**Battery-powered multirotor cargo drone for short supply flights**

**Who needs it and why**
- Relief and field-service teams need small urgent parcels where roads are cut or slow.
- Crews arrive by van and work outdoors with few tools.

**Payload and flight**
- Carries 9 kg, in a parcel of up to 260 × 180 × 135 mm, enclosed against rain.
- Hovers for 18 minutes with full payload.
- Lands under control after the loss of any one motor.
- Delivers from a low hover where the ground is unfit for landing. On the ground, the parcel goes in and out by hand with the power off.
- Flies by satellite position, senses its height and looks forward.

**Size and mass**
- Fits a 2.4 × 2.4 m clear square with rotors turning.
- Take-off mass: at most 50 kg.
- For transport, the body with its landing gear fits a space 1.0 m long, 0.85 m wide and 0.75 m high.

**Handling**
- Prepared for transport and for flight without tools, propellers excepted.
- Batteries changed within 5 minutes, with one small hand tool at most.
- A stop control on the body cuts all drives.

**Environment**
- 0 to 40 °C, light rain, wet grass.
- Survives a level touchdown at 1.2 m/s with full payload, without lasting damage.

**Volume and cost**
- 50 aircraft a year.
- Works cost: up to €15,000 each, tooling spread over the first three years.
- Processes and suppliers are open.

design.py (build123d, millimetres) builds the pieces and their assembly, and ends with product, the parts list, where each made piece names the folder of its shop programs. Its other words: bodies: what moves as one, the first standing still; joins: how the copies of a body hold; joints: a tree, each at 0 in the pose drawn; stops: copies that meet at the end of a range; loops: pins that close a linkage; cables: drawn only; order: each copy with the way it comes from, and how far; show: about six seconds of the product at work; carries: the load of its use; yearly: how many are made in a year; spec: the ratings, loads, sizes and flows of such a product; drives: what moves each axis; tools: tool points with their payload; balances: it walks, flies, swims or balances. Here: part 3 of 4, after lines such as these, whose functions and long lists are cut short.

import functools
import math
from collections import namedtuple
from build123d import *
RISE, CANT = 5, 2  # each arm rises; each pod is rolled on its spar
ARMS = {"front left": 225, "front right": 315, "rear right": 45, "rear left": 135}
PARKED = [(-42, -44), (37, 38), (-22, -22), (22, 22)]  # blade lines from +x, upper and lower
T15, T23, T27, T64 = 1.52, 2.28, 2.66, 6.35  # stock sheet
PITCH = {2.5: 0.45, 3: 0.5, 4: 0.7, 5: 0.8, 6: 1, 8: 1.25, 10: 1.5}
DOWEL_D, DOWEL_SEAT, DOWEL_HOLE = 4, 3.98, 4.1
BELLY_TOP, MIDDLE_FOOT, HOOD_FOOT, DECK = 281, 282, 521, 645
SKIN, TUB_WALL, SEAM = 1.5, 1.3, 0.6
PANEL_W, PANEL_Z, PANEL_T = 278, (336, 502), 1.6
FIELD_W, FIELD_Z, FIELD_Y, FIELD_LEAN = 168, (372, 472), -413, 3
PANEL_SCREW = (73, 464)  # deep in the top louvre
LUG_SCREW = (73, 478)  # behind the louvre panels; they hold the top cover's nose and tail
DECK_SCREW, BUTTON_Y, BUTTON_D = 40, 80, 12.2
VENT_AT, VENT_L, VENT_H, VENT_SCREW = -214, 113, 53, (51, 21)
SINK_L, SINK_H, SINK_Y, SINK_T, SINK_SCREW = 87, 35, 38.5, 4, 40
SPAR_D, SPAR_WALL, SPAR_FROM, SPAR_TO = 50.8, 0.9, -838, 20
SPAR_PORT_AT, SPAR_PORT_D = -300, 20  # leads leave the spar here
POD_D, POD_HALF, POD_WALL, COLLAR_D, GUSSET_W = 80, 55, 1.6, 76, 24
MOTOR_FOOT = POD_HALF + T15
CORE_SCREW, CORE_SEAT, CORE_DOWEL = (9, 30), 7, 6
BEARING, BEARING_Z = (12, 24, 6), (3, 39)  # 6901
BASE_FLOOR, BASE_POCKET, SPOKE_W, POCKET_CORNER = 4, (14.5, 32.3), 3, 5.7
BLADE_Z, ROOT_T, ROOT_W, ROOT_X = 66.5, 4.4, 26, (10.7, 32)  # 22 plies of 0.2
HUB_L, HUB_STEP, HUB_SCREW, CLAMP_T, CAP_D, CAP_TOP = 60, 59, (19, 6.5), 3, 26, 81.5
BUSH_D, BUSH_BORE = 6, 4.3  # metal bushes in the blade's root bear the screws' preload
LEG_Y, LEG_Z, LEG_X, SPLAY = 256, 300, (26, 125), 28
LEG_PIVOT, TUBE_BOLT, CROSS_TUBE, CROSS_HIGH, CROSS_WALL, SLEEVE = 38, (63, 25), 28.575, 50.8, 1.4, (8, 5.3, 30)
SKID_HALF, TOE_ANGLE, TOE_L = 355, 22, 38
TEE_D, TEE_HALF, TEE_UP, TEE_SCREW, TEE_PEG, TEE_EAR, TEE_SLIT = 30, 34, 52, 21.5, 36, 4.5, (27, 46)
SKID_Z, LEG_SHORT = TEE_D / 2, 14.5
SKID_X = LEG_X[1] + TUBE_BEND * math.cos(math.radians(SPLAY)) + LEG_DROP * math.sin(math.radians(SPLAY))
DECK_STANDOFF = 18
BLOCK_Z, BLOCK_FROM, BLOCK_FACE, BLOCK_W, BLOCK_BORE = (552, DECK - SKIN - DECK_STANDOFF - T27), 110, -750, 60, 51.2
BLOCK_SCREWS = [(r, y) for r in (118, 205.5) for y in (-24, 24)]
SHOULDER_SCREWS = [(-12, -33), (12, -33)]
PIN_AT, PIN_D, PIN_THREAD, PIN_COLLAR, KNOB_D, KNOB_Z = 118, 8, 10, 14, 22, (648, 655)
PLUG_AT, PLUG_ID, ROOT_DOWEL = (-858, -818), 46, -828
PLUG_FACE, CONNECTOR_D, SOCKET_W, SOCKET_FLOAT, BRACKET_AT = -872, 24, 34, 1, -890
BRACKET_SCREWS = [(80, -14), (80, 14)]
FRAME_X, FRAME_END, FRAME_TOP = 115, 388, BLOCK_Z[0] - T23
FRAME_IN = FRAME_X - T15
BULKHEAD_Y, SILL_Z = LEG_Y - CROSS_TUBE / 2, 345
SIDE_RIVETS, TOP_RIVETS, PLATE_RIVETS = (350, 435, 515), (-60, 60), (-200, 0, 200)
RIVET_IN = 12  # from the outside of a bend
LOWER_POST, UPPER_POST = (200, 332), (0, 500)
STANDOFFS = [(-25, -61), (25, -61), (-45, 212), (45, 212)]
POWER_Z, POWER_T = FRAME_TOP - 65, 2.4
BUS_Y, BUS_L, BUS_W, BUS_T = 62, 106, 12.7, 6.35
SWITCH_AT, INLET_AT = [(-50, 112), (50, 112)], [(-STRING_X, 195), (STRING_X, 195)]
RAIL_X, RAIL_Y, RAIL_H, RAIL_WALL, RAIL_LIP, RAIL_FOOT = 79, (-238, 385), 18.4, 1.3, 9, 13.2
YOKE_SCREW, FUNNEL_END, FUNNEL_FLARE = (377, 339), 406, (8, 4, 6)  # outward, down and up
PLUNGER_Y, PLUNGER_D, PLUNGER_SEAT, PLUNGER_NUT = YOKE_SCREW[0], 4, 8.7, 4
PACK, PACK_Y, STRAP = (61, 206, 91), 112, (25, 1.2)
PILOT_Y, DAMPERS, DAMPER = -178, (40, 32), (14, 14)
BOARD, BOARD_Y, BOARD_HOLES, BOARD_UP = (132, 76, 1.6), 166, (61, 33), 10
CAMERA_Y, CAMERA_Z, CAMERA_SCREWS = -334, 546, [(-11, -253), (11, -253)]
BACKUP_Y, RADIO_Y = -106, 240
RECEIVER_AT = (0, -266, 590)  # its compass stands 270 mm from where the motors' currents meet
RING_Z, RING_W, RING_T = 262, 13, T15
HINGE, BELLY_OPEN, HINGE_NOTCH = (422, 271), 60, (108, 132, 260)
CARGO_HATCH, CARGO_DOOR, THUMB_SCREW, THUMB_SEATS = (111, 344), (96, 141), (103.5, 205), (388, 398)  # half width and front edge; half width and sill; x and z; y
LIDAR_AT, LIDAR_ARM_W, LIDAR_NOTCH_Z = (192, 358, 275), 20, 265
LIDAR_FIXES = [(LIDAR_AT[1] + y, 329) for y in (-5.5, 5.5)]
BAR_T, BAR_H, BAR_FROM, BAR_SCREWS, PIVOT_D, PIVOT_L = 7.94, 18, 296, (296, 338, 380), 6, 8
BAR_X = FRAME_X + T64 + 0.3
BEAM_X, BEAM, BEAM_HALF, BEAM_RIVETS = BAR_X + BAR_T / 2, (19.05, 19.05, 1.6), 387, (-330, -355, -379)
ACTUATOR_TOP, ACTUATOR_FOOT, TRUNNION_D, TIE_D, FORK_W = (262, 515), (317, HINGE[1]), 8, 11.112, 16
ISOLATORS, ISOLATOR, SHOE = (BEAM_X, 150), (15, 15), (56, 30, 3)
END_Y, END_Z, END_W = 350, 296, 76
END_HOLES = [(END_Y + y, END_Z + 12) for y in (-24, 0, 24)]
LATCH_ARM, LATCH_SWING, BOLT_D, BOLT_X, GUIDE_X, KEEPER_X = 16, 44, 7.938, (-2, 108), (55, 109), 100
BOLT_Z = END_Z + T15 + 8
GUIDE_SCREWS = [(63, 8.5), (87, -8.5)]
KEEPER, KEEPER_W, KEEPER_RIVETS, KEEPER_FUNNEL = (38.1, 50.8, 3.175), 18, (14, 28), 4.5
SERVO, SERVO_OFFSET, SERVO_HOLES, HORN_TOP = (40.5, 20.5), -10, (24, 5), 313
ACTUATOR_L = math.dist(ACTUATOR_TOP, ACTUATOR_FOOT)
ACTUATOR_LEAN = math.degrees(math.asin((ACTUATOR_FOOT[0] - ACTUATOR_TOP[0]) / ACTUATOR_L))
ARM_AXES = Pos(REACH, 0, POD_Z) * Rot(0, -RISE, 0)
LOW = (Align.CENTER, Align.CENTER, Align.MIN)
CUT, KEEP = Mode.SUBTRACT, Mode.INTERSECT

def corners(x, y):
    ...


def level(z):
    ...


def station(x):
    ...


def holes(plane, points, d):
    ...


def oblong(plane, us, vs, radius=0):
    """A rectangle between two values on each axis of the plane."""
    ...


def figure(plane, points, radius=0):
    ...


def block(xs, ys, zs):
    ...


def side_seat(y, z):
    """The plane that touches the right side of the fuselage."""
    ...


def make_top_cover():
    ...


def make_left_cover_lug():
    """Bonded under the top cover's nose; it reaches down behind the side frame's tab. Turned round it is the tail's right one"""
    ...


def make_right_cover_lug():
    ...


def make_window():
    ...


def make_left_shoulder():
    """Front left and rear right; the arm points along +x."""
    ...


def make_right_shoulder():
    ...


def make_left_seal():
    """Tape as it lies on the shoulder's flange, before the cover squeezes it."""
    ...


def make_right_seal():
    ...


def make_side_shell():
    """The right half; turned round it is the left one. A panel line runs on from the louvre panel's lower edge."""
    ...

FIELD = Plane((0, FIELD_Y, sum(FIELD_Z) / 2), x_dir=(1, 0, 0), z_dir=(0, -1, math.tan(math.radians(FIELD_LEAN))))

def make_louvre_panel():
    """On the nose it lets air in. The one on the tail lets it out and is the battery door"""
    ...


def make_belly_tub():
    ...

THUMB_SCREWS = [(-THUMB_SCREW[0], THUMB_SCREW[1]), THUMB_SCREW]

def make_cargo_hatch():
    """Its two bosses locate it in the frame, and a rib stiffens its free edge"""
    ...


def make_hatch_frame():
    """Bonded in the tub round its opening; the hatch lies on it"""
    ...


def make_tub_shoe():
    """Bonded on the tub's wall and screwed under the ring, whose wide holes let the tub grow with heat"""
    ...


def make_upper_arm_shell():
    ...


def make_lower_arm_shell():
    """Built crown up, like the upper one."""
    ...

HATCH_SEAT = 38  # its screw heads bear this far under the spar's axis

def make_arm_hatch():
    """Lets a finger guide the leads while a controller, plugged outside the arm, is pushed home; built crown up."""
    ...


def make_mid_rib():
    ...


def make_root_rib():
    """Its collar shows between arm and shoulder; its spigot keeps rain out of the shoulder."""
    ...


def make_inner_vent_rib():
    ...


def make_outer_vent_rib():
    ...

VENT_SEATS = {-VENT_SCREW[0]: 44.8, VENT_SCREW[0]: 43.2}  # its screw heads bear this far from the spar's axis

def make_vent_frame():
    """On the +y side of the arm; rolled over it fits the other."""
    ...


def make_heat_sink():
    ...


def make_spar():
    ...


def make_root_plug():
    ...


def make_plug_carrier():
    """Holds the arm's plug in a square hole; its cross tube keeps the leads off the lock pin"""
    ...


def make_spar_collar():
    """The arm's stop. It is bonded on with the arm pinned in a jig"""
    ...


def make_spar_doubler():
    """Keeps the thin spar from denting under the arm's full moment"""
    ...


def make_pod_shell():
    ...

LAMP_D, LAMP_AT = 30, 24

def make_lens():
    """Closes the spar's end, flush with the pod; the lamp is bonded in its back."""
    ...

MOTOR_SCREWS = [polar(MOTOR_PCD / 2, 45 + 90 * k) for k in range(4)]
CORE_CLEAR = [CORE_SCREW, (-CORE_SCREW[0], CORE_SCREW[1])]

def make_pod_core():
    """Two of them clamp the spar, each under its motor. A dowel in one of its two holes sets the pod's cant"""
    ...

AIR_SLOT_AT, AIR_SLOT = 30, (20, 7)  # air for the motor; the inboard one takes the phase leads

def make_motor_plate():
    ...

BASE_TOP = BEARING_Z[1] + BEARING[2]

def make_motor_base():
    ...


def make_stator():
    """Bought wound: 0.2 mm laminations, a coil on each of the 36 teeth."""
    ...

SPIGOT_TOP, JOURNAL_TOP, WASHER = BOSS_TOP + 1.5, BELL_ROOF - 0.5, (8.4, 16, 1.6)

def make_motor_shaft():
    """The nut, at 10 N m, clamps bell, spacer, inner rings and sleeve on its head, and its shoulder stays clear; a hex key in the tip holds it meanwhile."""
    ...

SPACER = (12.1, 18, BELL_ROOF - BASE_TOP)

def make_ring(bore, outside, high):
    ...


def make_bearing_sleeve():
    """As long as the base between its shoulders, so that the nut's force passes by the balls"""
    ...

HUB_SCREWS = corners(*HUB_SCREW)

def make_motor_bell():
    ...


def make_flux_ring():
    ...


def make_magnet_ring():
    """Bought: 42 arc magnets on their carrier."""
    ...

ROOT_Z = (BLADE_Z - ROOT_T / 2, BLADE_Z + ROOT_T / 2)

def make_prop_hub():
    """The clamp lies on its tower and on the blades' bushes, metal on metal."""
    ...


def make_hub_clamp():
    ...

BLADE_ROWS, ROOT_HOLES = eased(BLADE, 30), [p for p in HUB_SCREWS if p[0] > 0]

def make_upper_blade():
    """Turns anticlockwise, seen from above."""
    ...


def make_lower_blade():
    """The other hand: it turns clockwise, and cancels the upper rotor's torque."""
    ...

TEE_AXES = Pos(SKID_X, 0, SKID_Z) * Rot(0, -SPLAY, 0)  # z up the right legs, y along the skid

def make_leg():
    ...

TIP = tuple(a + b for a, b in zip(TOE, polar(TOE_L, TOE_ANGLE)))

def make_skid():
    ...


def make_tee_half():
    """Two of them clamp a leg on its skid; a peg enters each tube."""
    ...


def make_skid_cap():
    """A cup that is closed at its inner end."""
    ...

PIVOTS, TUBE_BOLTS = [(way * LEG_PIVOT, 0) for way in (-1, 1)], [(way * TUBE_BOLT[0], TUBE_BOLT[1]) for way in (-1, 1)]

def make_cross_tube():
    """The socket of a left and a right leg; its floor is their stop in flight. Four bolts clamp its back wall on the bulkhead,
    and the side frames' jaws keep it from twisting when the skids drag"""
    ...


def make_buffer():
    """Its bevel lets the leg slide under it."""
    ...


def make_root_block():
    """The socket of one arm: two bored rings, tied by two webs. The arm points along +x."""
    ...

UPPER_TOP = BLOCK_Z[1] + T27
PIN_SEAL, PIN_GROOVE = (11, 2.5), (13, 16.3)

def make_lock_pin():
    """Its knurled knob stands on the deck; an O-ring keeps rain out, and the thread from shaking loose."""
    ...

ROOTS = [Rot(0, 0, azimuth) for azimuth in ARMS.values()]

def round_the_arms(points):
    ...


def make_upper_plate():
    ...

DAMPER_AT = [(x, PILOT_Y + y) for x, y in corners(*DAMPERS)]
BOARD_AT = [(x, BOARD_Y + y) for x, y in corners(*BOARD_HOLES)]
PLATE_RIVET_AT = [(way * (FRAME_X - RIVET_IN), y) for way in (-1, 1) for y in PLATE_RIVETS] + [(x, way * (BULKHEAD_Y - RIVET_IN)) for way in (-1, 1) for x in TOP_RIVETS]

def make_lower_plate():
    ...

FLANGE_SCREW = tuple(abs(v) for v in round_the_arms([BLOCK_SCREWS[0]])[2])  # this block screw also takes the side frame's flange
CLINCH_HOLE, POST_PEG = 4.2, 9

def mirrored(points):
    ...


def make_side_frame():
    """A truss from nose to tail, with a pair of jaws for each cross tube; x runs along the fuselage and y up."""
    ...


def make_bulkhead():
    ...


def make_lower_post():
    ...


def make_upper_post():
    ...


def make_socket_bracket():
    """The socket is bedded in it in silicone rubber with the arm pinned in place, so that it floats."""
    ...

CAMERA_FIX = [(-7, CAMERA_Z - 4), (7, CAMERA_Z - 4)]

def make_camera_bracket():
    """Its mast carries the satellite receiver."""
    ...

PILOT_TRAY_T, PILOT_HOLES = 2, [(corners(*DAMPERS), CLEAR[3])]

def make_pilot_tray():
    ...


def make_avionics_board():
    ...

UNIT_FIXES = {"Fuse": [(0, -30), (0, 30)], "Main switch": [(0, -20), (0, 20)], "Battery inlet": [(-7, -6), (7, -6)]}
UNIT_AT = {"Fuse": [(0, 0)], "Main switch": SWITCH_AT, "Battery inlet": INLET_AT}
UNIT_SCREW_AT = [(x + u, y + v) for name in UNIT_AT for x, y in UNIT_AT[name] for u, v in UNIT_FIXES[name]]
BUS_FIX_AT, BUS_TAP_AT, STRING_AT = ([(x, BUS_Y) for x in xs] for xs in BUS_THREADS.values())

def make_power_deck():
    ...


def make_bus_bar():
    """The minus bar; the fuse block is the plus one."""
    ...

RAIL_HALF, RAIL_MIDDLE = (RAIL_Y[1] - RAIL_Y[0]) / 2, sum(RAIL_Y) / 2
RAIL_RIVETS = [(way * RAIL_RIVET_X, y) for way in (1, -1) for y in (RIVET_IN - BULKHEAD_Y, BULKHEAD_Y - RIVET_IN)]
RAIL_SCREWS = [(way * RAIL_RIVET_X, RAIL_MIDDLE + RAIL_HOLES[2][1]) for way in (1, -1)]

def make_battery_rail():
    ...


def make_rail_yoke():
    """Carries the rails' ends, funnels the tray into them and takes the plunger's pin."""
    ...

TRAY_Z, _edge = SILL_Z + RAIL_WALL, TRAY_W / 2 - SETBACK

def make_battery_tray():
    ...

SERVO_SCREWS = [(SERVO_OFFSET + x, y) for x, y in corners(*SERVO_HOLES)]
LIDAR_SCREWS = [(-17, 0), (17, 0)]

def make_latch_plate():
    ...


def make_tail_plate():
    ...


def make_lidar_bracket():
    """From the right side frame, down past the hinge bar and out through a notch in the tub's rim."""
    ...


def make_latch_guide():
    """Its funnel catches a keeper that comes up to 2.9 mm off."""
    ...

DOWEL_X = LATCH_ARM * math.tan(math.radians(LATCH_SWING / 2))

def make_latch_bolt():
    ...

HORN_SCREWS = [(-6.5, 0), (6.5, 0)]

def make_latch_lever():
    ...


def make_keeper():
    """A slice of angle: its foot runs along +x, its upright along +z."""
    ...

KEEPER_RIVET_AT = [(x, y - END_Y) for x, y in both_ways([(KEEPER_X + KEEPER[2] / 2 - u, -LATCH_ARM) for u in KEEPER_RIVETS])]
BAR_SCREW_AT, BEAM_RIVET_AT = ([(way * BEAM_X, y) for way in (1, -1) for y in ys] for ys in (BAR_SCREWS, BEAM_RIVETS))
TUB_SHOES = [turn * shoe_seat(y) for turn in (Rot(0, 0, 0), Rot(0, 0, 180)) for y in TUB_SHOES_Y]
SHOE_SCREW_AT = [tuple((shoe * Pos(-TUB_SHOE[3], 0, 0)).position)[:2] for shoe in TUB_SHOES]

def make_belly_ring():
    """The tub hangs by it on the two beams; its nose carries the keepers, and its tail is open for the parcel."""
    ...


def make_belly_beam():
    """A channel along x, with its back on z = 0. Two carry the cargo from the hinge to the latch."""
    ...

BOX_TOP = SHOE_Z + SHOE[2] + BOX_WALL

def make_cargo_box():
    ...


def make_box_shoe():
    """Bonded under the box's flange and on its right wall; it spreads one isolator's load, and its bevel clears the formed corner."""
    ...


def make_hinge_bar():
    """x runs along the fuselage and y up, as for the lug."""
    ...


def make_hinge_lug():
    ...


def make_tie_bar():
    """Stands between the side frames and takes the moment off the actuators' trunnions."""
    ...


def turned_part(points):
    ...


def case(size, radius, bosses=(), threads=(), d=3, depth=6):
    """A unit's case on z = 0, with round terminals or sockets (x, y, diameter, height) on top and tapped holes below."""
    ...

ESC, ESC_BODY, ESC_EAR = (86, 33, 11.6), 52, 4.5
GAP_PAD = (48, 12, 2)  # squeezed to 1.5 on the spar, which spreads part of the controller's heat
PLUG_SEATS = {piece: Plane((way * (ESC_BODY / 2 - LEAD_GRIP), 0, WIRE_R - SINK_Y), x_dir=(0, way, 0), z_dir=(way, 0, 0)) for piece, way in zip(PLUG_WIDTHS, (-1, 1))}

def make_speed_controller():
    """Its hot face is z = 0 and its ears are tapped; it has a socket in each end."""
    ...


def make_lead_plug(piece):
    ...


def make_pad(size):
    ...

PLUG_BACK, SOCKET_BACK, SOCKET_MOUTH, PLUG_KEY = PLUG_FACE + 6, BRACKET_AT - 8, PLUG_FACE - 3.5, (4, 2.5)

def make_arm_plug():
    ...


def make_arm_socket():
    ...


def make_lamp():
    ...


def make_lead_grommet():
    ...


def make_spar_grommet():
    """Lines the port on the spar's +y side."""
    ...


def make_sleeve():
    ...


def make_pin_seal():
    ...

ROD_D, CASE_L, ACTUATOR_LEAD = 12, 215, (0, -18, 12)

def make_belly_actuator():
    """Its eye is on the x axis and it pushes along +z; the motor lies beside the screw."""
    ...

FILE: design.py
def make_actuator_rod():
    with BuildPart() as rod:
        with BuildSketch(Plane.YZ):
            with Locations((0, ACTUATOR_L - 13)):
                Rectangle(14, 26)
            with Locations((0, ACTUATOR_L)):
                Circle(7)
                Circle(PIVOT_D / 2 + 0.03, mode=CUT)
        extrude(amount=FORK_W / 2, both=True)
        add(block((-BAR_T / 2 - 0.3, BAR_T / 2 + 0.3), (-8, 8), (ACTUATOR_L - 20, ACTUATOR_L + 8)), mode=CUT)
        extrude(holes(level(23), [(0, 0)], ROD_D), ACTUATOR_L - 49)
    return rod.part


def make_battery():
    with BuildPart() as pack:
        add(case(PACK, 4))
        add(block((-12, 12), (74, 90), (PACK[2], PACK[2] + 12)))  # its leads start here
    return pack.part


def make_strap():
    (width, t), top = STRAP, T15 + PACK[2]
    with BuildPart() as strap:
        extrude(oblong(Plane.XZ, (-PACK[0] - t, PACK[0] + t), (-t, top + t), t), width / 2, both=True)
        extrude(oblong(Plane.XZ, (-PACK[0], PACK[0]), (0, top)), width, both=True, mode=CUT)
    return strap.part


def make_plunger():
    """Its knob, pulled and turned, holds the pin back while the tray slides."""
    pin = PLUNGER_D / 2
    with BuildPart() as plunger:
        add(turned_part([(0, -12), (pin - 0.5, -12), (pin, -11.5), (pin, -5), (3, -5), (3, 0), (4, 0), (4, 14), (7, 14), (7, 22), (0, 22)]))
        with BuildSketch():
            RegularPolygon(5, 6, major_radius=False)
        extrude(amount=4)
    return plunger.part


FUSE, SWITCH, INLET = (40, 80, 30), (44, 56, 34), (24, 24, 37)
POLE_Z = {"minus": 14, "plus": 27}
FUSE_POSTS, FUSE_INPUT = corners(10, 9) + corners(10, 27), (11, 23)  # on top; in its rear face
SWITCH_POLE, SWITCH_PINS = 17, {"enable": (0, -20), "link": (0, -10), "live": (0, 20)}


def make_fuse():
    return case(FUSE, 4, [(*p, 8, 4) for p in FUSE_POSTS], UNIT_FIXES["Fuse"])


def make_main_switch():
    """Its poles are in its two end faces, and its lid is finned."""
    with BuildPart() as switch:
        add(case(SWITCH, 3, [(*p, 6, 4) for p in SWITCH_PINS.values()], UNIT_FIXES["Main switch"]))
        with Locations(*[(way * x, 0, SWITCH[2]) for way in (-1, 1) for x in (6, 11, 16, 21)]):
            Box(1.5, SWITCH[1] - 8, 8, align=LOW)
    return switch.part


def make_battery_inlet():
    with BuildPart() as inlet:
        add(case(INLET, 2, threads=UNIT_FIXES["Battery inlet"]))
        extrude(plug_face(0), -10, mode=CUT)
    return inlet.part


def plug_face(grip):
    """Keyed by two bevelled corners; the plus pole lies over the minus one."""
    return figure(Plane.XZ.offset(10 - INLET[1] / 2), mirrored([(9 + grip, POLE_Z["minus"] - 7), (9 + grip, POLE_Z["plus"] + 3), (5, POLE_Z["plus"] + 7)]))


def make_battery_plug():
    with BuildPart() as plug:
        extrude(plug_face(0.04), -28)
    return plug.part


STRING_LUG = (2, 9, 26, 11.5)  # its palm's thickness, where its barrel starts and ends, and the barrel's diameter


def make_string_lug():
    thick, start, end, barrel = STRING_LUG
    with BuildPart() as lug:
        with BuildSketch():
            SlotCenterPoint((0, start / 2), (0, 0), 13)
            Circle(3.2, mode=CUT)
        extrude(amount=thick)
        extrude(holes(Plane.XZ.offset(-start), [(0, barrel / 2 + 0.5)], barrel), start - end)
    return lug.part


LUG_T, LUG_REACH, LUG_TOP = 1.2, 10.5, 14


def make_lug():
    with BuildPart() as lug:
        with BuildSketch():
            SlotCenterPoint((0, LUG_REACH / 2), (0, 0), 10)
            Circle(2.65, mode=CUT)
        extrude(amount=LUG_T)
        extrude(holes(Plane.XY, [(0, LUG_REACH)], 8.5), LUG_TOP)
    return lug.part


PILOT_CASE, PILOT_PORTS = (94, 44, 16), [(x, y) for x in (-34, 34) for y in (-13, 0, 13)]


def make_flight_controller():
    with BuildPart() as unit:
        add(case(PILOT_CASE, 3))
        extrude(oblong(level(PILOT_CASE[2]), (-19, 19), (-19, 19), 3), 15)
        for x, y in PILOT_PORTS:
            add(block((x - 6, x + 6), (y - 2.5, y + 2.5), (PILOT_CASE[2], PILOT_CASE[2] + 4)))
    return unit.part


def make_receiver():
    return turned_part([(0, 0), (28, 0), (28, 10), (24, 14), (0, 14)])


def make_radio():
    return case((58, 30, 13), 2, [(-20, 0, 8, 4), (20, 0, 9, 42)])


def make_backup_battery():
    return case((70, 38, 19), 3, [(x, 0, 8, 4) for x in (-22, 22)])


def make_camera():
    """It looks along +z."""
    return case((24, 24, 22), 2, [(0, 0, 14, 12)], [(x, z - CAMERA_Z) for x, z in CAMERA_FIX], 2.5)


LIDAR_SOCKET = (0, 18, 3.5)


def make_lidar():
    with BuildPart() as lidar:
        add(case((44, 28, 20), 3, threads=LIDAR_SCREWS))
        extrude(holes(Plane.XZ.offset(-LIDAR_SOCKET[1]), [LIDAR_SOCKET[::2]], 6), 4)
        extrude(holes(Plane.XY, [(0, 0)], 20), -10)
    return lidar.part


def make_stop_button():
    return turned_part([(0, -19), (5, -19), (5, -10), (6, -10), (6, 0), (8.5, 0), (8.5, 2), (6, 2), (6, 5), (0, 6)])


SERVO_TOP = HORN_TOP - 4 - END_Z - T15


def make_servo_case():
    """A standard 40 x 20 servo; its ears stand on z = 0 and its output is on the z axis."""
    with BuildPart() as servo:
        with Locations((SERVO_OFFSET, 0, -27)):
            Box(*SERVO, 27 + SERVO_TOP - 1, align=LOW)
        with Locations((SERVO_OFFSET, 0, 0)):
            Box(55, 19, 2.5, align=LOW)
        extrude(holes(Plane.XY, SERVO_SCREWS, 4), 2.5, mode=CUT)
        extrude(holes(level(SERVO_TOP), [(0, 0)], 6.1), -9, mode=CUT)
    return servo.part


def make_servo_horn():
    with BuildPart() as horn:
        add(turned_part([(0, -13), (3, -13), (3, -5), (5, -5), (5, -4), (10, -4), (10, 0), (0, 0)]))
        extrude(holes(Plane.XY, HORN_SCREWS, 3), -4, mode=CUT)
    return horn.part


def make_filter():
    """Open-cell foam behind all six slots keeps spray out; the panel's two bosses pass through it."""
    with BuildPart() as foam:
        Box(FIELD_W - 2, FIELD_Z[1] - FIELD_Z[0], 5, align=LOW)
        with Locations(*mirrored([(PANEL_SCREW[0], PANEL_SCREW[1] - sum(FIELD_Z) / 2 + 0.3)])):
            Hole(5)
    return foam.part


# ================================================================ standard parts
KEY = {2.5: 1.5, 3: 2, 4: 2.5, 5: 3, 6: 4}
ACROSS_FLATS = {3: 5.5, 4: 7, 5: 8, 8: 13, 12: 15}


def socket_screw(head, d, length, key, key_depth):
    with BuildPart() as screw:
        revolve(figure(Plane.XZ, [(0, -length), (0.38 * d, -length), (d / 2, 0.12 * d - length), (d / 2, head[0][1]), *head, (0, head[-1][1])]), Axis.Z)
        with BuildSketch(level(head[-1][1])):
            RegularPolygon(key / 2, 6, major_radius=False)
        extrude(amount=-key_depth, mode=CUT)
    return screw.part


def make_cap_screw(d, length):
    r = {3: 5.5, 4: 7, 5: 8.5}[d] / 2
    return socket_screw([(r, 0), (r, 0.9 * d), (0.9 * r, d)], d, length, {3: 2.5, 4: 3, 5: 4}[d], 0.55 * d)


def make_button_screw(d, length):
    r, high = {2.5: 2.35, 6: 5.25}.get(d, 0.95 * d), 0.55 * d
    return socket_screw([(r, 0), (r, 0.15 * high), (0.9 * r, 0.4 * high), (0.4 * r, high)], d, length, KEY[d], 0.6 * high)


# By the shoulder's diameter: thread, its length, head, its height, key.
SHOULDER_SCREW = {6: (5, 9.5, 10, 4.5, 3), 8: (6, 11, 13, 5.5, 4)}
TRUNNION_L = 20


def make_shoulder_screw(shoulder, length):
    """ISO 7379; its origin is under the head."""
    d, thread, head, high, key = SHOULDER_SCREW[shoulder]
    return socket_screw([(shoulder / 2, -length), (shoulder / 2, 0), (head / 2, 0), (head / 2, high - 0.5), (head / 2 - 0.5, high)], d, length + thread, key, 2.5)


def make_tapping_screw(d, length):
    r, high = 0.95 * d, 0.83 * d
    with BuildPart() as screw:
        revolve(figure(Plane.XZ, [(0, -length), (0.1 * d, -length), (d / 2, 0.8 * d - length), (d / 2, 0), (r, 0), (r, 0.58 * high), (0.65 * r, high), (0, high)]), Axis.Z)
        with BuildSketch(level(high)):
            Rectangle(r, 0.22 * d)
            Rectangle(0.22 * d, r)
        extrude(amount=-0.54 * high, mode=CUT)
    return screw.part


def make_nut(d, high, collar=0):
    with BuildPart() as nut:
        with BuildSketch():
            RegularPolygon(ACROSS_FLATS[d] / 2, 6, major_radius=False)
        extrude(amount=high)
        if collar:
            Cylinder(0.44 * ACROSS_FLATS[d], high + collar, align=LOW)
        Hole(d / 2)
    return nut.part


def make_rivet(grip):
    head = [(3.5, 0), (2.9, 1.3), (1.6, 2.15), (0, 2.4)]
    return turned_part([(2, 0), *head, *[(r, -grip - z) for r, z in head[::-1]], (2, -grip)])


def make_clinch_nut(d):
    shank, body, high = {3: (CLINCH_HOLE, 6.3, 1.5), 6: (PLUNGER_SEAT, 11, PLUNGER_NUT)}[d]
    return turned_part([(d / 2, -0.9), (shank / 2, -0.9), (shank / 2, 0), (body / 2, 0), (body / 2, high), (d / 2, high)])


def make_insert():
    return turned_part([(2, 0), (2.5, 0), (2.5, -8), (2, -8)])


def make_thumb_screw():
    return turned_part([(0, -16), (1.5, -16), (2, -15.5), (2, 0), (8, 0), (8, 3), (7.5, 3.5), (0, 3.5)])


def make_dowel(length):
    return turned_part([(0, 0), (DOWEL_D / 2 - 0.4, 0), (DOWEL_D / 2, 0.4), (DOWEL_D / 2, length - 0.4), (DOWEL_D / 2 - 0.4, length), (0, length)])


def make_inner_ring():
    return turned_part([(6, 0.3), (6.3, 0), (7.9, 0), (7.9, 6), (6.3, 6), (6, 5.7)])


def make_outer_ring():
    return turned_part([(8, 0.3), (10, 0.3), (10, 0), (11.7, 0), (12, 0.3), (12, 5.7), (11.7, 6), (10, 6), (10, 5.7), (8, 5.7)])


def make_damper():
    """A hollow ball of soft silicone. On four of them the controller rings at 20 Hz, an octave under the hovering rotors."""
    r, high = DAMPER[0] / 2, DAMPER[1]
    half = [(1.5, 0), (4, 0), (4, 3), (r, high / 2 - 1.5)], [(r - 0.8, high / 2 - 1.2), (4.3, 4.5), (1.5, 4.5)]
    upper = lambda points: [(x, high - z) for x, z in points[::-1]]
    return turned_part([*half[0], *upper(half[0]), *upper(half[1]), *half[1]])


def make_bobbin(size, d):
    """A rubber mount with a tapped insert at each end."""
    (across, high), deep = size, 0.47 * size[1]
    return turned_part([(0, deep), (d / 2, deep), (d / 2, 0), (across / 2, 0), (across / 2, high), (d / 2, high), (d / 2, high - deep), (0, high - deep)])


# ================================================================ where the copies stand
HERE, ROLLED, TURNED = Location(), Rot(180, 0, 0), Rot(0, 0, 180)
TO_X, TO_Y, FROM_X, FROM_Y = Rot(0, 90, 0), Rot(-90, 0, 0), Rot(0, -90, 0), Rot(90, 0, 0)  # they lay z along +x, +y, -x and -y
BOTH, ROLLS = [HERE, TURNED], [HERE, ROLLED]


def within(*levels):
    """Every place of each level, set in every place of the level before."""
    places = [HERE]
    for inner in levels:
        places = [a * b for a in places for b in (inner if isinstance(inner, list) else [inner])]
    return places


def spots(points, z=0, turn=HERE):
    return [Pos(x, y, z) * turn for x, y in points]


def on_edge(x):
    """Stands a flat piece along the fuselage, with its underside at x."""
    return station(x).location


ARM_AT = within(ROOTS, ARM_AXES)
SIDES = within(ARM_AT, ROLLS)
HANDS, KEYED = (1, -1, 1, -1), [arm * Rot(90 * k, 0, 0) for k, arm in enumerate(ARM_AT)]
PODS = [arm * Rot(hand * CANT, 0, 0) for arm, hand in zip(ARM_AT, HANDS)]
POD_ENDS = within(PODS, ROLLS)
MOTORS = within(POD_ENDS, Pos(0, 0, MOTOR_FOOT))
ROTORS = [motor * Rot(0, 0, turn) for motor, turn in
          zip(MOTORS, [turn for azimuth, (upper, lower) in zip(ARMS.values(), PARKED) for turn in (upper - azimuth, azimuth - lower)])]
SINKS = within(SIDES, Pos(VENT_AT, SINK_Y, 0) * TO_Y)
LEGS = within(BOTH, spots([(0, -LEG_Y), (0, LEG_Y)]))
SKIDS = within(BOTH, Pos(SKID_X, 0, SKID_Z))
TEES = within(LEGS, TEE_AXES)
TEE_EARS = lambda x, turn: [Pos(x, y, TEE_SCREW) * turn for y in (-TEE_SCREW, TEE_SCREW)]
POSTS = [(LOWER_POST[0], LOWER_POST[1]), (-LOWER_POST[0], LOWER_POST[1]), UPPER_POST]
LATCH, LIDAR = Pos(0, -END_Y, 0), Pos(LIDAR_AT) * Rot(0, 0, 90)
BOLTS = within(LATCH, BOTH, Pos(0, -LATCH_ARM, 0))
LEVER = LATCH * Pos(0, 0, HORN_TOP) * Rot(0, 0, LATCH_SWING / 2)
END_TOP, BUS_TOP, PACK_Z = END_Z + T15, POWER_Z + BUS_T, TRAY_Z + T15

BOARD_Z, PILOT_Z = BLOCK_Z[0] + BOARD_UP, BLOCK_Z[0] + DAMPER[1] + PILOT_TRAY_T
PACKS_AT = corners(PACK[0] / 2, PACK_Y)
ACTUATORS = [Pos(way * BEAM_X, *ACTUATOR_TOP) * Rot(180 + ACTUATOR_LEAN, 0, 0) for way in (1, -1)]
BEAM_UNDER, CROSS_BACKS = RING_Z - RING_T - BEAM[2], within(BOTH, Pos(0, -BULKHEAD_Y, LEG_Z))


def across(x, points, turn=HERE):
    """Places at (y, z) on the right side and on the left, with z pointing out."""
    return [Pos(way * x, y, z) * Rot(0, way * 90, 0) * turn for way in (1, -1) for y, z in points]


UNDER_BLOCKS = round_the_arms(BLOCK_SCREWS)
ON_FLANGE = [p for p in UNDER_BLOCKS if math.isclose(abs(p[0]), FLANGE_SCREW[0])]
PLACES = {
    "Top cover": [HERE], "Window": [HERE], "Belly tub": [HERE], "Left shoulder": ROOTS[::2], "Right shoulder": ROOTS[1::2],
    "Left seal": ROOTS[::2], "Right seal": ROOTS[1::2], "Left cover lug": BOTH, "Right cover lug": BOTH,
    "Cover lug screw": within(BOTH, [Pos(x, -FRAME_END, z) * FROM_Y for x, z in mirrored([LUG_SCREW])]),
    "Side shell": BOTH, "Louvre panel": BOTH, "Filter": within(BOTH, FIELD.offset(-PANEL_T - 5).location),
    "Panel screw": within(BOTH, [Pos(x, -FRAME_END - 2, PANEL_SCREW[1]) * FROM_Y for x in (-PANEL_SCREW[0], PANEL_SCREW[0])]),
    "Clinch nut": within(BOTH, [Pos(PANEL_SCREW[0], way * (FRAME_END - T15), PANEL_SCREW[1]) * Rot(way * 90, 0, 0) for way in (-1, 1)]),
    "Shell screw": within(BOTH, [side_seat(y, z).location for y, z in POSTS]),
    "Lower post": within(BOTH, [Pos(FRAME_X, y, z) * turn for (y, z), turn in zip(POSTS, ROLLS)]),
    "Upper post": within(BOTH, Pos(FRAME_X, *UPPER_POST)), "Post screw": within(BOTH, [Pos(FRAME_IN, y, z) * FROM_X for y, z in POSTS]),
    "Shoulder screw": within(ARM_AT, [Pos(BLOCK_FACE + 3, y, z) * TO_X for y, z in SHOULDER_SCREWS]),
    "Deck standoff": spots(corners(DECK_SCREW, DECK_SCREW), UPPER_TOP), "Cover screw": spots(corners(DECK_SCREW, DECK_SCREW), DECK),
    "Standoff screw": spots(corners(DECK_SCREW, DECK_SCREW), BLOCK_Z[1], ROLLED),
    "Stop button": [Pos(0, BUTTON_Y, DECK)], "Button nut": [Pos(0, BUTTON_Y, DECK - SKIN) * ROLLED],
    # arms
    **dict.fromkeys(("Spar", "Spar doubler", "Spar collar", "Root plug", "Plug carrier", "Root rib", "Mid rib", "Inner vent rib", "Outer vent rib", "Upper arm shell"), ARM_AT),
    "Lower arm shell": SIDES[1::2], "Arm hatch": SIDES[1::2], "Arm plug": within(KEYED, Pos(PLUG_FACE, 0, 0) * TO_X),
    "Spar grommet": within(SIDES, Pos(SPAR_PORT_AT, 0, 0)), "Root dowel": within(ARM_AT, Pos(ROOT_DOWEL, 0, SPAR_D / 2 - 8)),
    "Hatch screw": within(SIDES[1::2], spots([(VENT_AT + x, 0) for x in VENT_SEATS], HATCH_SEAT)),
    **{piece: within(SINKS, seat.location) for piece, seat in PLUG_SEATS.items()}, "Gap pad": within(SINKS, Pos(0, 0, -ESC[2]) * ROLLED),
    "Vent frame": SIDES, "Heat sink": SINKS, "Speed controller": SINKS, "Sink screw": within(SINKS, spots([(-SINK_SCREW, 0), (SINK_SCREW, 0)], SINK_T)),
    "Vent screw": within(SIDES, [Pos(VENT_AT + x, y, way * VENT_SCREW[1]) * TO_Y for x, y in VENT_SEATS.items() for way in (-1, 1)]),
    "Pod shell": PODS, "Lens": PODS, "Lamp": within(PODS, Pos(LAMP_AT, 0, 0) * TO_X),
    "Pod core": POD_ENDS, "Core screw": within(POD_ENDS, spots(CORE_CLEAR, CORE_SEAT)), "Motor plate": within(POD_ENDS, Pos(0, 0, POD_HALF)),
    "Core dowel": [end * Pos(HANDS[k // 2] * CORE_DOWEL, 0, SPAR_D / 2 - 3) for k, end in enumerate(POD_ENDS)],
    "Lead grommet": within(POD_ENDS, Pos(-AIR_SLOT_AT, 0, POD_HALF)),
    # motors and propellers
    "Motor base": MOTORS, "Stator": MOTORS, "Motor screw": within(MOTORS, spots(MOTOR_SCREWS, BASE_FLOOR)),
    **dict.fromkeys(("Bearing outer ring", "Bearing inner ring"), within(MOTORS, [Pos(0, 0, z) for z in BEARING_Z])),
    **dict.fromkeys(("Motor shaft", "Motor bell", "Flux ring", "Magnet ring", "Prop hub", "Hub clamp"), ROTORS),
    "Bearing sleeve": within(ROTORS, Pos(0, 0, BEARING_Z[0] + BEARING[2])), "Rotor spacer": within(ROTORS, Pos(0, 0, BASE_TOP)),
    "Shaft washer": within(ROTORS, Pos(0, 0, SPIGOT_TOP)), "Shaft nut": within(ROTORS, Pos(0, 0, SPIGOT_TOP + WASHER[2])),
    "Upper blade": within(ROTORS[::2], Pos(0, 0, BLADE_Z), BOTH), "Lower blade": within(ROTORS[1::2], Pos(0, 0, BLADE_Z), BOTH, ROLLED),
    "Blade bush": within(ROTORS, BOTH, spots(ROOT_HOLES, ROOT_Z[0])), "Hub screw": within(ROTORS, spots(HUB_SCREWS, ROOT_Z[1] + CLAMP_T)),
    # landing gear
    "Cross tube": within(BOTH, Pos(0, -LEG_Y, LEG_Z)), "Leg": LEGS, "Skid": SKIDS, "Skid cap": within(SKIDS, BOTH, Pos(0, *TIP) * Rot(TOE_ANGLE - 90, 0, 0)),
    "Buffer": within(LEGS, Pos(0, 0, LEG_Z)), "Sleeve": within(CROSS_BACKS, [Pos(x, -CROSS_WALL, z) * FROM_Y for x, z in PIVOTS]),
    "Leg bolt": within(CROSS_BACKS, [Pos(x, -CROSS_WALL - SLEEVE[2], z) * FROM_Y for x, z in PIVOTS]),
    "Tube bolt": within(CROSS_BACKS, [Pos(x, -CROSS_WALL, z) * FROM_Y for x, z in TUBE_BOLTS]),
    "Leg nut": within(CROSS_BACKS, [Pos(x, T15, z) * TO_Y for x, z in PIVOTS + TUBE_BOLTS]),
    "Tee half": within(TEES, TURNED) + TEES, "Tee screw": within(TEES, TEE_EARS(TEE_EAR, TO_X)), "Tee nut": within(TEES, TEE_EARS(-TEE_EAR, FROM_X)),
    # centre frame
    "Bulkhead": within(BOTH, Plane((0, -BULKHEAD_Y, 0), x_dir=(-1, 0, 0), z_dir=(0, 1, 0)).location),
    "Side frame": within(BOTH, Plane((FRAME_X, 0, 0), x_dir=(0, -1, 0), z_dir=(-1, 0, 0)).location),
    "Frame rivet": across(FRAME_X, [(way * (BULKHEAD_Y - RIVET_IN), z) for way in (-1, 1) for z in SIDE_RIVETS]),
    "Lower plate": [Pos(0, 0, FRAME_TOP)], "Plate rivet": spots(PLATE_RIVET_AT, BLOCK_Z[0]), "Upper plate": [Pos(0, 0, BLOCK_Z[1])],
    "Root block": ROOTS, "Lock pin": within(ROOTS, Pos(PIN_AT, 0, UPPER_TOP)), "Upper block screw": spots(UNDER_BLOCKS, UPPER_TOP),
    "Pin seal": within(ROOTS, Pos(PIN_AT, 0, UPPER_TOP + sum(PIN_GROOVE) / 2)),
    "Lower block screw": spots([p for p in UNDER_BLOCKS if p not in ON_FLANGE], FRAME_TOP, ROLLED), "Flange screw": spots(ON_FLANGE, FRAME_TOP - T15, ROLLED),
    "Socket bracket": ROOTS, "Arm socket": within(KEYED, Pos(SOCKET_BACK, 0, 0) * TO_X),
    "Bracket screw": spots(round_the_arms(BRACKET_SCREWS) + CAMERA_SCREWS, FRAME_TOP, ROLLED),
    # avionics
    "Camera bracket": [HERE], "Camera": [Pos(0, CAMERA_Y, CAMERA_Z) * FROM_Y], "Camera screw": [Pos(x, CAMERA_Y + 4, z) * TO_Y for x, z in CAMERA_FIX],
    "Damper": spots(DAMPER_AT, BLOCK_Z[0]), "Pilot tray": [Pos(0, PILOT_Y, PILOT_Z - PILOT_TRAY_T)], "Flight controller": [Pos(0, PILOT_Y, PILOT_Z)],
    "Board standoff": spots(BOARD_AT, BLOCK_Z[0]), "Avionics board": [Pos(0, BOARD_Y, BOARD_Z)],
    "Lower avionics screw": spots(DAMPER_AT + BOARD_AT, FRAME_TOP, ROLLED), "Upper avionics screw": spots(DAMPER_AT, PILOT_Z) + spots(BOARD_AT, BOARD_Z + BOARD[2]),
    "Satellite receiver": [Pos(RECEIVER_AT)], "Radio": [Pos(0, RADIO_Y, BLOCK_Z[0])], "Backup battery": [Pos(0, BACKUP_Y, BLOCK_Z[0]) * TURNED],
    "Lidar bracket": [HERE], "Lidar bracket screw": [Pos(FRAME_IN, y, z) * FROM_X for y, z in LIDAR_FIXES],
    "Lidar": [LIDAR], "Lidar screw": within(LIDAR, spots(LIDAR_SCREWS, -3, ROLLED)),
    # power
    "Power deck": [Pos(0, 0, POWER_Z - POWER_T)], "Power standoff": spots(STANDOFFS, POWER_Z),
    "Deck screw": spots(STANDOFFS, POWER_Z - POWER_T, ROLLED) + spots(STANDOFFS, BLOCK_Z[0]),
    "Bus bar": [Pos(0, BUS_Y, POWER_Z)], "Bar screw": spots(BUS_FIX_AT, POWER_Z - POWER_T, ROLLED),
    "Cable lug": spots(BUS_TAP_AT[:4], BUS_TOP, TURNED) + spots(BUS_TAP_AT[4:], BUS_TOP), "Lug screw": spots(BUS_TAP_AT, BUS_TOP + LUG_T),
    "String lug": spots(STRING_AT, BUS_TOP), "String screw": spots(STRING_AT, BUS_TOP + STRING_LUG[0]),
    **{name: spots(points, POWER_Z) for name, points in UNIT_AT.items()}, "Battery plug": spots(INLET_AT, POWER_Z),
    "Unit screw": spots(UNIT_SCREW_AT, POWER_Z - POWER_T, ROLLED),
    "Battery rail": within(Pos(0, RAIL_MIDDLE, 0), BOTH, Pos(RAIL_X, 0, SILL_Z)), "Rail rivet": spots(RAIL_RIVETS, TRAY_Z),
    "Rail yoke": [HERE], "Yoke screw": across(FRAME_X, [YOKE_SCREW]) + spots(RAIL_SCREWS, TRAY_Z),
    "Battery tray": [Pos(0, 0, TRAY_Z)], "Battery": spots(PACKS_AT, PACK_Z), "Strap": spots([(0, PACK_Y), (0, -PACK_Y)], TRAY_Z),
    "Plunger nut": [Pos(0, PLUNGER_Y, PACK_Z)], "Plunger": [Pos(0, PLUNGER_Y, PACK_Z + PLUNGER_NUT)],
    # latch
    "Latch plate": [LATCH * Pos(0, 0, END_Z)], "Latch rivet": across(FRAME_X, [(-y, z) for y, z in END_HOLES]),
    "Latch servo": [LATCH * Pos(0, 0, END_TOP)], "Servo screw": within(LATCH, spots(SERVO_SCREWS, END_TOP + 2.5)),
    "Servo horn": [LEVER], "Latch lever": [LEVER], "Horn screw": within(LEVER, spots(HORN_SCREWS, T27)),
    "Latch guide": within(BOLTS, Pos(0, 0, END_TOP)), "Guide screw": within(BOLTS, spots(GUIDE_SCREWS, END_Z, ROLLED)),
    "Latch bolt": within(BOLTS, Pos(0, 0, BOLT_Z)), "Dowel": within(BOLTS, Pos(DOWEL_X, 0, BOLT_Z - BOLT_D / 2)),
    # belly
    "Tail plate": [Pos(0, END_Y, END_Z)], "Tail rivet": across(FRAME_X, END_HOLES[:1]), "Hinge lug": [on_edge(FRAME_X), on_edge(-FRAME_X - T64)],
    "Hinge screw": across(FRAME_X + T64, END_HOLES[1:]), "Hinge nut": across(FRAME_IN - T15, END_HOLES[1:], ROLLED),
    "Belly ring": [Pos(0, 0, RING_Z - RING_T)], "Keeper": within(BOLTS, Pos(KEEPER_X + KEEPER[2] / 2, 0, RING_Z) * TURNED),
    "Keeper rivet": spots(KEEPER_RIVET_AT, RING_Z + KEEPER[2]), "Beam rivet": spots(BEAM_RIVET_AT, RING_Z),
    "Belly beam": [Plane((way * BEAM_X, 0, RING_Z - RING_T), x_dir=(0, 1, 0), z_dir=(0, 0, -1)).location for way in (1, -1)],
    "Hinge bar": [on_edge(BAR_X), on_edge(-BAR_X - BAR_T)], "Ring screw": spots(BAR_SCREW_AT, BEAM_UNDER, ROLLED),
    "Hinge pivot": across(BAR_X - PIVOT_L, [HINGE], ROLLED), "Belly actuator": ACTUATORS, "Actuator rod": ACTUATORS,
    "Tie bar": [Pos(0, *ACTUATOR_TOP) * TO_X], "Trunnion": across(FRAME_IN + TRUNNION_L, [ACTUATOR_TOP]),
    "Fork pin": across(BEAM_X - FORK_W / 2, [ACTUATOR_FOOT], ROLLED), "Fork nut": across(BEAM_X + FORK_W / 2, [ACTUATOR_FOOT]),
    "Isolator": spots(corners(*ISOLATORS), RING_Z), "Cargo box": [HERE], "Box shoe": within(BOTH, spots([(0, -ISOLATORS[1]), (0, ISOLATORS[1])])),
    "Tub shoe": TUB_SHOES, "Shoe screw": spots(SHOE_SCREW_AT, RING_Z), "Hatch frame": [HERE], "Cargo hatch": [HERE],
    **{piece: [Pos(x, y, z) * TO_Y for x, z in THUMB_SCREWS] for piece, y in zip(("Hatch insert", "Thumb screw"), THUMB_SEATS)},
    "Lower isolator screw": spots(corners(*ISOLATORS), BEAM_UNDER, ROLLED), "Upper isolator screw": spots(corners(*ISOLATORS), BOX_TOP),
}


def copies(piece, shape):
    return [place * shape for place in PLACES[piece]]


if __name__ == "__main__":
    assembly = Compound(children=[
        *copies("Top cover", make_top_cover()),  # Top cover
        *copies("Left cover lug", make_left_cover_lug()),  # Left cover lug
        *copies("Right cover lug", make_right_cover_lug()),  # Right cover lug
        *copies("Window", make_window()),  # Window
        *copies("Left shoulder", make_left_shoulder()),  # Left shoulder
        *copies("Right shoulder", make_right_shoulder()),  # Right shoulder
        *copies("Left seal", make_left_seal()),  # Left seal
        *copies("Right seal", make_right_seal()),  # Right seal
        *copies("Side shell", make_side_shell()),  # Side shell
        *copies("Louvre panel", make_louvre_panel()),  # Louvre panel
        *copies("Filter", make_filter()),  # Filter
        *copies("Belly tub", make_belly_tub()),  # Belly tub
        *copies("Tub shoe", make_tub_shoe()),  # Tub shoe
        *copies("Shoe screw", make_tapping_screw(2.9, 9.5)),  # Shoe screw
        *copies("Hatch frame", make_hatch_frame()),  # Hatch frame
        *copies("Hatch insert", make_insert()),  # Hatch insert
        *copies("Cargo hatch", make_cargo_hatch()),  # Cargo hatch
        *copies("Thumb screw", make_thumb_screw()),  # Thumb screw
        *copies("Lower post", make_lower_post()),  # Lower post
        *copies("Upper post", make_upper_post()),  # Upper post
        *copies("Clinch nut", make_clinch_nut(3)),  # Clinch nut
        *copies("Stop button", make_stop_button()),  # Stop button
        *copies("Button nut", make_nut(12, 3)),  # Button nut
        *copies("Deck standoff", make_nut(3, DECK_STANDOFF)),  # Deck standoff
        *copies("Panel screw", make_button_screw(3, 6)),  # Panel screw
        *copies("Shell screw", make_tapping_screw(2.9, 9.5)),  # Shell screw
        *copies("Post screw", make_tapping_screw(2.9, 9.5)),  # Post screw
        *copies("Shoulder screw", make_button_screw(3, 8)),  # Shoulder screw
        *copies("Cover screw", make_button_screw(3, 8)),  # Cover screw
        *copies("Cover lug screw", make_tapping_screw(2.9, 9.5)),  # Cover lug screw
        *copies("Standoff screw", make_button_screw(3, 8)),  # Standoff screw
        *copies("Spar", make_spar()),  # Spar
        *copies("Spar doubler", make_spar_doubler()),  # Spar doubler
        *copies("Spar collar", make_spar_collar()),  # Spar collar
        *copies("Spar grommet", make_spar_grommet()),  # Spar grommet
        *copies("Root plug", make_root_plug()),  # Root plug
        *copies("Root dowel", make_dowel(8)),  # Root dowel
        *copies("Plug carrier", make_plug_carrier()),  # Plug carrier
        *copies("Arm plug", make_arm_plug()),  # Arm plug
        *copies("Root rib", make_root_rib()),  # Root rib
        *copies("Mid rib", make_mid_rib()),  # Mid rib
        *copies("Inner vent rib", make_inner_vent_rib()),  # Inner vent rib
        *copies("Outer vent rib", make_outer_vent_rib()),  # Outer vent rib
        *copies("Upper arm shell", make_upper_arm_shell()),  # Upper arm shell
        *copies("Lower arm shell", make_lower_arm_shell()),  # Lower arm shell
        *copies("Arm hatch", make_arm_hatch()),  # Arm hatch
        *copies("Vent frame", make_vent_frame()),  # Vent frame
        *copies("Heat sink", make_heat_sink()),  # Heat sink
        *copies("Speed controller", make_speed_controller()),  # Speed controller
        *copies("Feed plug", make_lead_plug("Feed plug")),  # Feed plug
        *copies("Phase plug", make_lead_plug("Phase plug")),  # Phase plug
        *copies("Gap pad", make_pad(GAP_PAD)),  # Gap pad
        *copies("Hatch screw", make_tapping_screw(2.2, 9.5)),  # Hatch screw
        *copies("Vent screw", make_tapping_screw(2.2, 9.5)),  # Vent screw
        *copies("Sink screw", make_button_screw(2.5, 8)),  # Sink screw
        *copies("Pod shell", make_pod_shell()),  # Pod shell
        *copies("Lens", make_lens()),  # Lens
        *copies("Lamp", make_lamp()),  # Lamp
        *copies("Pod core", make_pod_core()),  # Pod core
        *copies("Core dowel", make_dowel(8)),  # Core dowel
        *copies("Motor plate", make_motor_plate()),  # Motor plate
        *copies("Lead grommet", make_lead_grommet()),  # Lead grommet
        *copies("Core screw", make_cap_screw(3, 16)),  # Core screw
        *copies("Motor base", make_motor_base()),  # Motor base
        *copies("Stator", make_stator()),  # Stator
        *copies("Motor screw", make_cap_screw(4, 12)),  # Motor screw
        *copies("Bearing outer ring", make_outer_ring()),  # Bearing outer ring
        *copies("Bearing inner ring", make_inner_ring()),  # Bearing inner ring
        *copies("Motor shaft", make_motor_shaft()),  # Motor shaft
        *copies("Bearing sleeve", make_bearing_sleeve()),  # Bearing sleeve
        *copies("Rotor spacer", make_ring(*SPACER)),  # Rotor spacer
        *copies("Motor bell", make_motor_bell()),  # Motor bell
        *copies("Flux ring", make_flux_ring()),  # Flux ring
        *copies("Magnet ring", make_magnet_ring()),  # Magnet ring
        *copies("Shaft washer", make_ring(*WASHER)),  # Shaft washer
        *copies("Shaft nut", make_nut(8, 6.8, 2.4)),  # Shaft nut
        *copies("Prop hub", make_prop_hub()),  # Prop hub
        *copies("Upper blade", make_upper_blade()),  # Upper blade
        *copies("Lower blade", make_lower_blade()),  # Lower blade
        *copies("Blade bush", make_ring(BUSH_BORE, BUSH_D, ROOT_T)),  # Blade bush
        *copies("Hub clamp", make_hub_clamp()),  # Hub clamp
        *copies("Hub screw", make_cap_screw(4, 25)),  # Hub screw
        *copies("Cross tube", make_cross_tube()),  # Cross tube
        *copies("Buffer", make_buffer()),  # Buffer
        *copies("Leg", make_leg()),  # Leg
        *copies("Skid", make_skid()),  # Skid
        *copies("Skid cap", make_skid_cap()),  # Skid cap
        *copies("Tee half", make_tee_half()),  # Tee half
        *copies("Sleeve", make_sleeve()),  # Sleeve
        *copies("Leg bolt", make_cap_screw(5, 40)),  # Leg bolt
        *copies("Tube bolt", make_cap_screw(5, 10)),  # Tube bolt
        *copies("Leg nut", make_nut(5, 4.7, 1.5)),  # Leg nut
        *copies("Tee screw", make_cap_screw(4, 16)),  # Tee screw
        *copies("Tee nut", make_nut(4, 3.2, 1.8)),  # Tee nut
        *copies("Bulkhead", make_bulkhead()),  # Bulkhead
        *copies("Side frame", make_side_frame()),  # Side frame
        *copies("Lower plate", make_lower_plate()),  # Lower plate
        *copies("Upper plate", make_upper_plate()),  # Upper plate
        *copies("Root block", make_root_block()),  # Root block
        *copies("Lock pin", make_lock_pin()),  # Lock pin
        *copies("Pin seal", make_pin_seal()),  # Pin seal
        *copies("Socket bracket", make_socket_bracket()),  # Socket bracket
        *copies("Arm socket", make_arm_socket()),  # Arm socket
        *copies("Frame rivet", make_rivet(2 * T15)),  # Frame rivet
        *copies("Plate rivet", make_rivet(T23 + T15)),  # Plate rivet
        *copies("Upper block screw", make_button_screw(5, 12)),  # Upper block screw
        *copies("Lower block screw", make_button_screw(5, 12)),  # Lower block screw
        *copies("Flange screw", make_button_screw(5, 12)),  # Flange screw
        *copies("Bracket screw", make_tapping_screw(2.9, 9.5)),  # Bracket screw
        *copies("Camera bracket", make_camera_bracket()),  # Camera bracket
        *copies("Camera", make_camera()),  # Camera
        *copies("Camera screw", make_button_screw(2.5, 8)),  # Camera screw
        *copies("Damper", make_damper()),  # Damper
        *copies("Pilot tray", make_pilot_tray()),  # Pilot tray
        *copies("Flight controller", make_flight_controller()),  # Flight controller
        *copies("Board standoff", make_nut(3, BOARD_UP)),  # Board standoff
        *copies("Avionics board", make_avionics_board()),  # Avionics board
        *copies("Lower avionics screw", make_button_screw(3, 6)),  # Lower avionics screw
        *copies("Upper avionics screw", make_button_screw(3, 6)),  # Upper avionics screw
        *copies("Satellite receiver", make_receiver()),  # Satellite receiver
        *copies("Radio", make_radio()),  # Radio
        *copies("Backup battery", make_backup_battery()),  # Backup battery
        *copies("Lidar bracket", make_lidar_bracket()),  # Lidar bracket
        *copies("Lidar bracket screw", make_tapping_screw(2.9, 9.5)),  # Lidar bracket screw
        *copies("Lidar", make_lidar()),  # Lidar
        *copies("Lidar screw", make_button_screw(3, 8)),  # Lidar screw
        *copies("Power deck", make_power_deck()),  # Power deck
        *copies("Power standoff", make_nut(4, FRAME_TOP - POWER_Z)),  # Power standoff
        *copies("Deck screw", make_button_screw(4, 10)),  # Deck screw
        *copies("Bus bar", make_bus_bar()),  # Bus bar
        *copies("Bar screw", make_button_screw(4, 8)),  # Bar screw
        *copies("Cable lug", make_lug()),  # Cable lug
        *copies("Lug screw", make_button_screw(5, 8)),  # Lug screw
        *copies("String lug", make_string_lug()),  # String lug
        *copies("String screw", make_button_screw(6, 10)),  # String screw
        *copies("Fuse", make_fuse()),  # Fuse
        *copies("Main switch", make_main_switch()),  # Main switch
        *copies("Battery inlet", make_battery_inlet()),  # Battery inlet
        *copies("Battery plug", make_battery_plug()),  # Battery plug
        *copies("Unit screw", make_button_screw(3, 8)),  # Unit screw
        *copies("Battery rail", make_battery_rail()),  # Battery rail
        *copies("Rail rivet", make_rivet(RAIL_WALL + T15)),  # Rail rivet
        *copies("Rail yoke", make_rail_yoke()),  # Rail yoke
        *copies("Yoke screw", make_tapping_screw(2.9, 9.5)),  # Yoke screw
        *copies("Battery tray", make_battery_tray()),  # Battery tray
        *copies("Battery", make_battery()),  # Battery
        *copies("Strap", make_strap()),  # Strap
        *copies("Plunger nut", make_clinch_nut(6)),  # Plunger nut
        *copies("Plunger", make_plunger()),  # Plunger
        *copies("Latch plate", make_latch_plate()),  # Latch plate
        *copies("Latch rivet", make_rivet(2 * T15)),  # Latch rivet
        *copies("Latch servo", make_servo_case()),  # Latch servo
        *copies("Servo screw", make_tapping_screw(2.9, 6.5)),  # Servo screw
        *copies("Servo horn", make_servo_horn()),  # Servo horn
        *copies("Latch lever", make_latch_lever()),  # Latch lever
        *copies("Horn screw", make_button_screw(3, 6)),  # Horn screw
        *copies("Latch guide", make_latch_guide()),  # Latch guide
        *copies("Guide screw", make_tapping_screw(2.9, 9.5)),  # Guide screw
        *copies("Latch bolt", make_latch_bolt()),  # Latch bolt
        *copies("Dowel", make_dowel(16)),  # Dowel
        *copies("Tail plate", make_tail_plate()),  # Tail plate
        *copies("Hinge lug", make_hinge_lug()),  # Hinge lug
        *copies("Tail rivet", make_rivet(2 * T15)),  # Tail rivet
        *copies("Hinge screw", make_cap_screw(4, 16)),  # Hinge screw
        *copies("Hinge nut", make_nut(4, 3.2, 1.8)),  # Hinge nut
        *copies("Belly ring", make_belly_ring()),  # Belly ring
        *copies("Keeper", make_keeper()),  # Keeper
        *copies("Keeper rivet", make_rivet(KEEPER[2] + RING_T)),  # Keeper rivet
        *copies("Belly beam", make_belly_beam()),  # Belly beam
        *copies("Beam rivet", make_rivet(BEAM[2] + RING_T)),  # Beam rivet
        *copies("Hinge bar", make_hinge_bar()),  # Hinge bar
        *copies("Ring screw", make_button_screw(4, 12)),  # Ring screw
        *copies("Belly actuator", make_belly_actuator()),  # Belly actuator
        *copies("Actuator rod", make_actuator_rod()),  # Actuator rod
        *copies("Tie bar", make_tie_bar()),  # Tie bar
        *copies("Hinge pivot", make_shoulder_screw(PIVOT_D, PIVOT_L)),  # Hinge pivot

        *copies("Fork pin", make_shoulder_screw(PIVOT_D, FORK_W)),  # Fork pin
        *copies("Trunnion", make_shoulder_screw(TRUNNION_D, TRUNNION_L)),  # Trunnion
        *copies("Fork nut", make_nut(5, 4.7, 1.5)),  # Fork nut
        *copies("Isolator", make_bobbin(ISOLATOR, 4)),  # Isolator
        *copies("Cargo box", make_cargo_box()),  # Cargo box
        *copies("Box shoe", make_box_shoe()),  # Box shoe
        *copies("Lower isolator screw", make_button_screw(4, 8)),  # Lower isolator screw
        *copies("Upper isolator screw", make_button_screw(4, 10)),  # Upper isolator screw
    ])


# ================================================================ the product
def named(*pieces, k=0, of=1):
    """The copies of some pieces, or the kth of so many equal shares of them."""
    return [f"{piece}-{i + 1}" for piece in pieces for i in range(k * len(PLACES[piece]) // of, (k + 1) * len(PLACES[piece]) // of)]


def point(place, at=(0, 0, 0)):
    return [round(v, 3) for v in (place * Pos(*at)).position]


def heading(place, way=(0, 0, 1)):
    return [round(v, 5) + 0.0 for v in ((place * Pos(*way)).position - place.position).normalized()]


def place_of(copy):
    piece, _, number = copy.rpartition("-")
    return PLACES[piece][int(number) - 1]


GREY, BLACK, NYLON = "#7c8496 paint", "#1f2021 paint", "#2a2c2d plastic"
ANODISED, BARE = "#262728 anodised", "aluminium"
MADE = {
    ("ASA", GREY): ("Top cover", "Side shell", "Belly tub", "Upper arm shell", "Lower arm shell"),
    ("ASA", NYLON): ("Cargo box",), ("PC", "#1b1c1e plastic"): ("Window",), ("PETG", "#0c0c0d plastic"): ("Lens",),
    ("PA12", GREY): ("Left shoulder", "Right shoulder", "Root rib", "Arm hatch", "Vent frame", "Pod shell", "Cargo hatch", "Lidar bracket"),
    ("PA12", BLACK): ("Louvre panel", "Tee half"),
    ("PA12", "grey plastic"): ("Mid rib", "Inner vent rib", "Outer vent rib", "Lower post", "Upper post", "Socket bracket", "Camera bracket", "Latch guide", "Box shoe",
                               "Plug carrier", "Left cover lug", "Right cover lug", "Tub shoe", "Hatch frame", "Rail yoke"),
    ("aluminium 6061-T6", ANODISED): ("Motor base", "Motor bell", "Cross tube", "Hinge bar", "Hinge lug", "Latch lever", "Upper plate", "Lower plate", "Root plug", "Spar collar"),
    ("aluminium 7075-T6", ANODISED): ("Prop hub", "Hub clamp", "Pod core", "Root block", "Tie bar"), ("aluminium 7075-T6", BARE): ("Bearing sleeve",),
    ("aluminium 6061-T6", BARE): ("Spar", "Spar doubler", "Belly ring", "Belly beam", "Keeper"), ("aluminium 6061-T6", GREY): ("Motor plate",),
    ("aluminium 6061-T6", BLACK): ("Leg", "Skid"),
    ("aluminium 6063-T6", ANODISED): ("Heat sink", "Battery rail"),
    ("aluminium 5052-H32", BARE): ("Side frame", "Bulkhead", "Latch plate", "Tail plate", "Battery tray"),
    ("titanium grade 2", "titanium"): ("Lock pin",), ("stainless steel 304", "stainless steel"): ("Latch bolt",), ("stainless steel 420", "stainless steel"): ("Motor shaft",),
    ("mild steel S235", "zinc steel"): ("Flux ring",), ("copper", "tin"): ("Bus bar",),
    ("phenolic laminate", "brown plastic"): ("Power deck", "Pilot tray"), ("FR4", "green plastic"): ("Avionics board",),
}
# Every machine screw without a lock nut goes in with medium threadlocker, except the panel and cover screws.
STANDARD = {
    "ISO7380 M2.5x8": ("Camera screw", "Sink screw"),
    "ISO7380 M3x6": ("Lower avionics screw", "Upper avionics screw", "Horn screw", "Panel screw"),
    "ISO7380 M3x8": ("Shoulder screw", "Cover screw", "Standoff screw", "Unit screw", "Lidar screw"),
    "ISO7380 M4x8": ("Bar screw", "Lower isolator screw"), "ISO7380 M4x10": ("Deck screw", "Upper isolator screw"), "ISO7380 M4x12": ("Ring screw",),
    "ISO7380 M5x8": ("Lug screw",), "ISO7380 M6x10": ("String screw",), "ISO7380 M5x12": ("Upper block screw", "Lower block screw", "Flange screw"),
    "ISO4762 M3x16": ("Core screw",), "ISO4762 M4x12": ("Motor screw",), "ISO4762 M4x16": ("Tee screw", "Hinge screw"),
    "ISO4762 M4x25": ("Hub screw",), "ISO4762 M5x10": ("Tube bolt",), "ISO4762 M5x40": ("Leg bolt",),
    "TAPPING 2.2x9.5": ("Hatch screw", "Vent screw"), "TAPPING 2.9x6.5": ("Servo screw",),
    "TAPPING 2.9x9.5": ("Shell screw", "Post screw", "Bracket screw", "Guide screw", "Cover lug screw", "Shoe screw", "Yoke screw", "Lidar bracket screw"),
    "ISO10511 M4": ("Tee nut", "Hinge nut"), "ISO7040 M5": ("Leg nut", "Fork nut"), "ISO7040 M8": ("Shaft nut",), "CLINCH M3": ("Clinch nut",),
    "RIVET 4x3.04": ("Frame rivet", "Latch rivet", "Tail rivet"), "RIVET 4x2.82": ("Rail rivet",), "RIVET 4x3.12": ("Beam rivet",),
    "RIVET 4x3.8": ("Plate rivet",), "RIVET 4x4.695": ("Keeper rivet",),
    "ISO7089 M8": ("Shaft washer",), "CLINCH M6": ("Plunger nut",), "INSERT M4x8": ("Hatch insert",),
    "ORING 11x2.5": ("Pin seal",), "ISO2338 4x16": ("Dowel",), "ISO2338 4x8": ("Core dowel", "Root dowel"), "BEARING 6901": ("Bearing outer ring", "Bearing inner ring"),
}
BLACKENED = ("Panel screw", "Sink screw", "Hub screw", "Motor screw", "Tee screw", "Tee nut", "Cover screw", "Hatch screw", "Vent screw", "Shell screw")


def threads(d, points, start, end, male=False, pitch=None):
    return [{"male": male, "d": d, "pitch": pitch or PITCH[d], "from": [x, y, start], "to": [x, y, end]} for x, y in points]
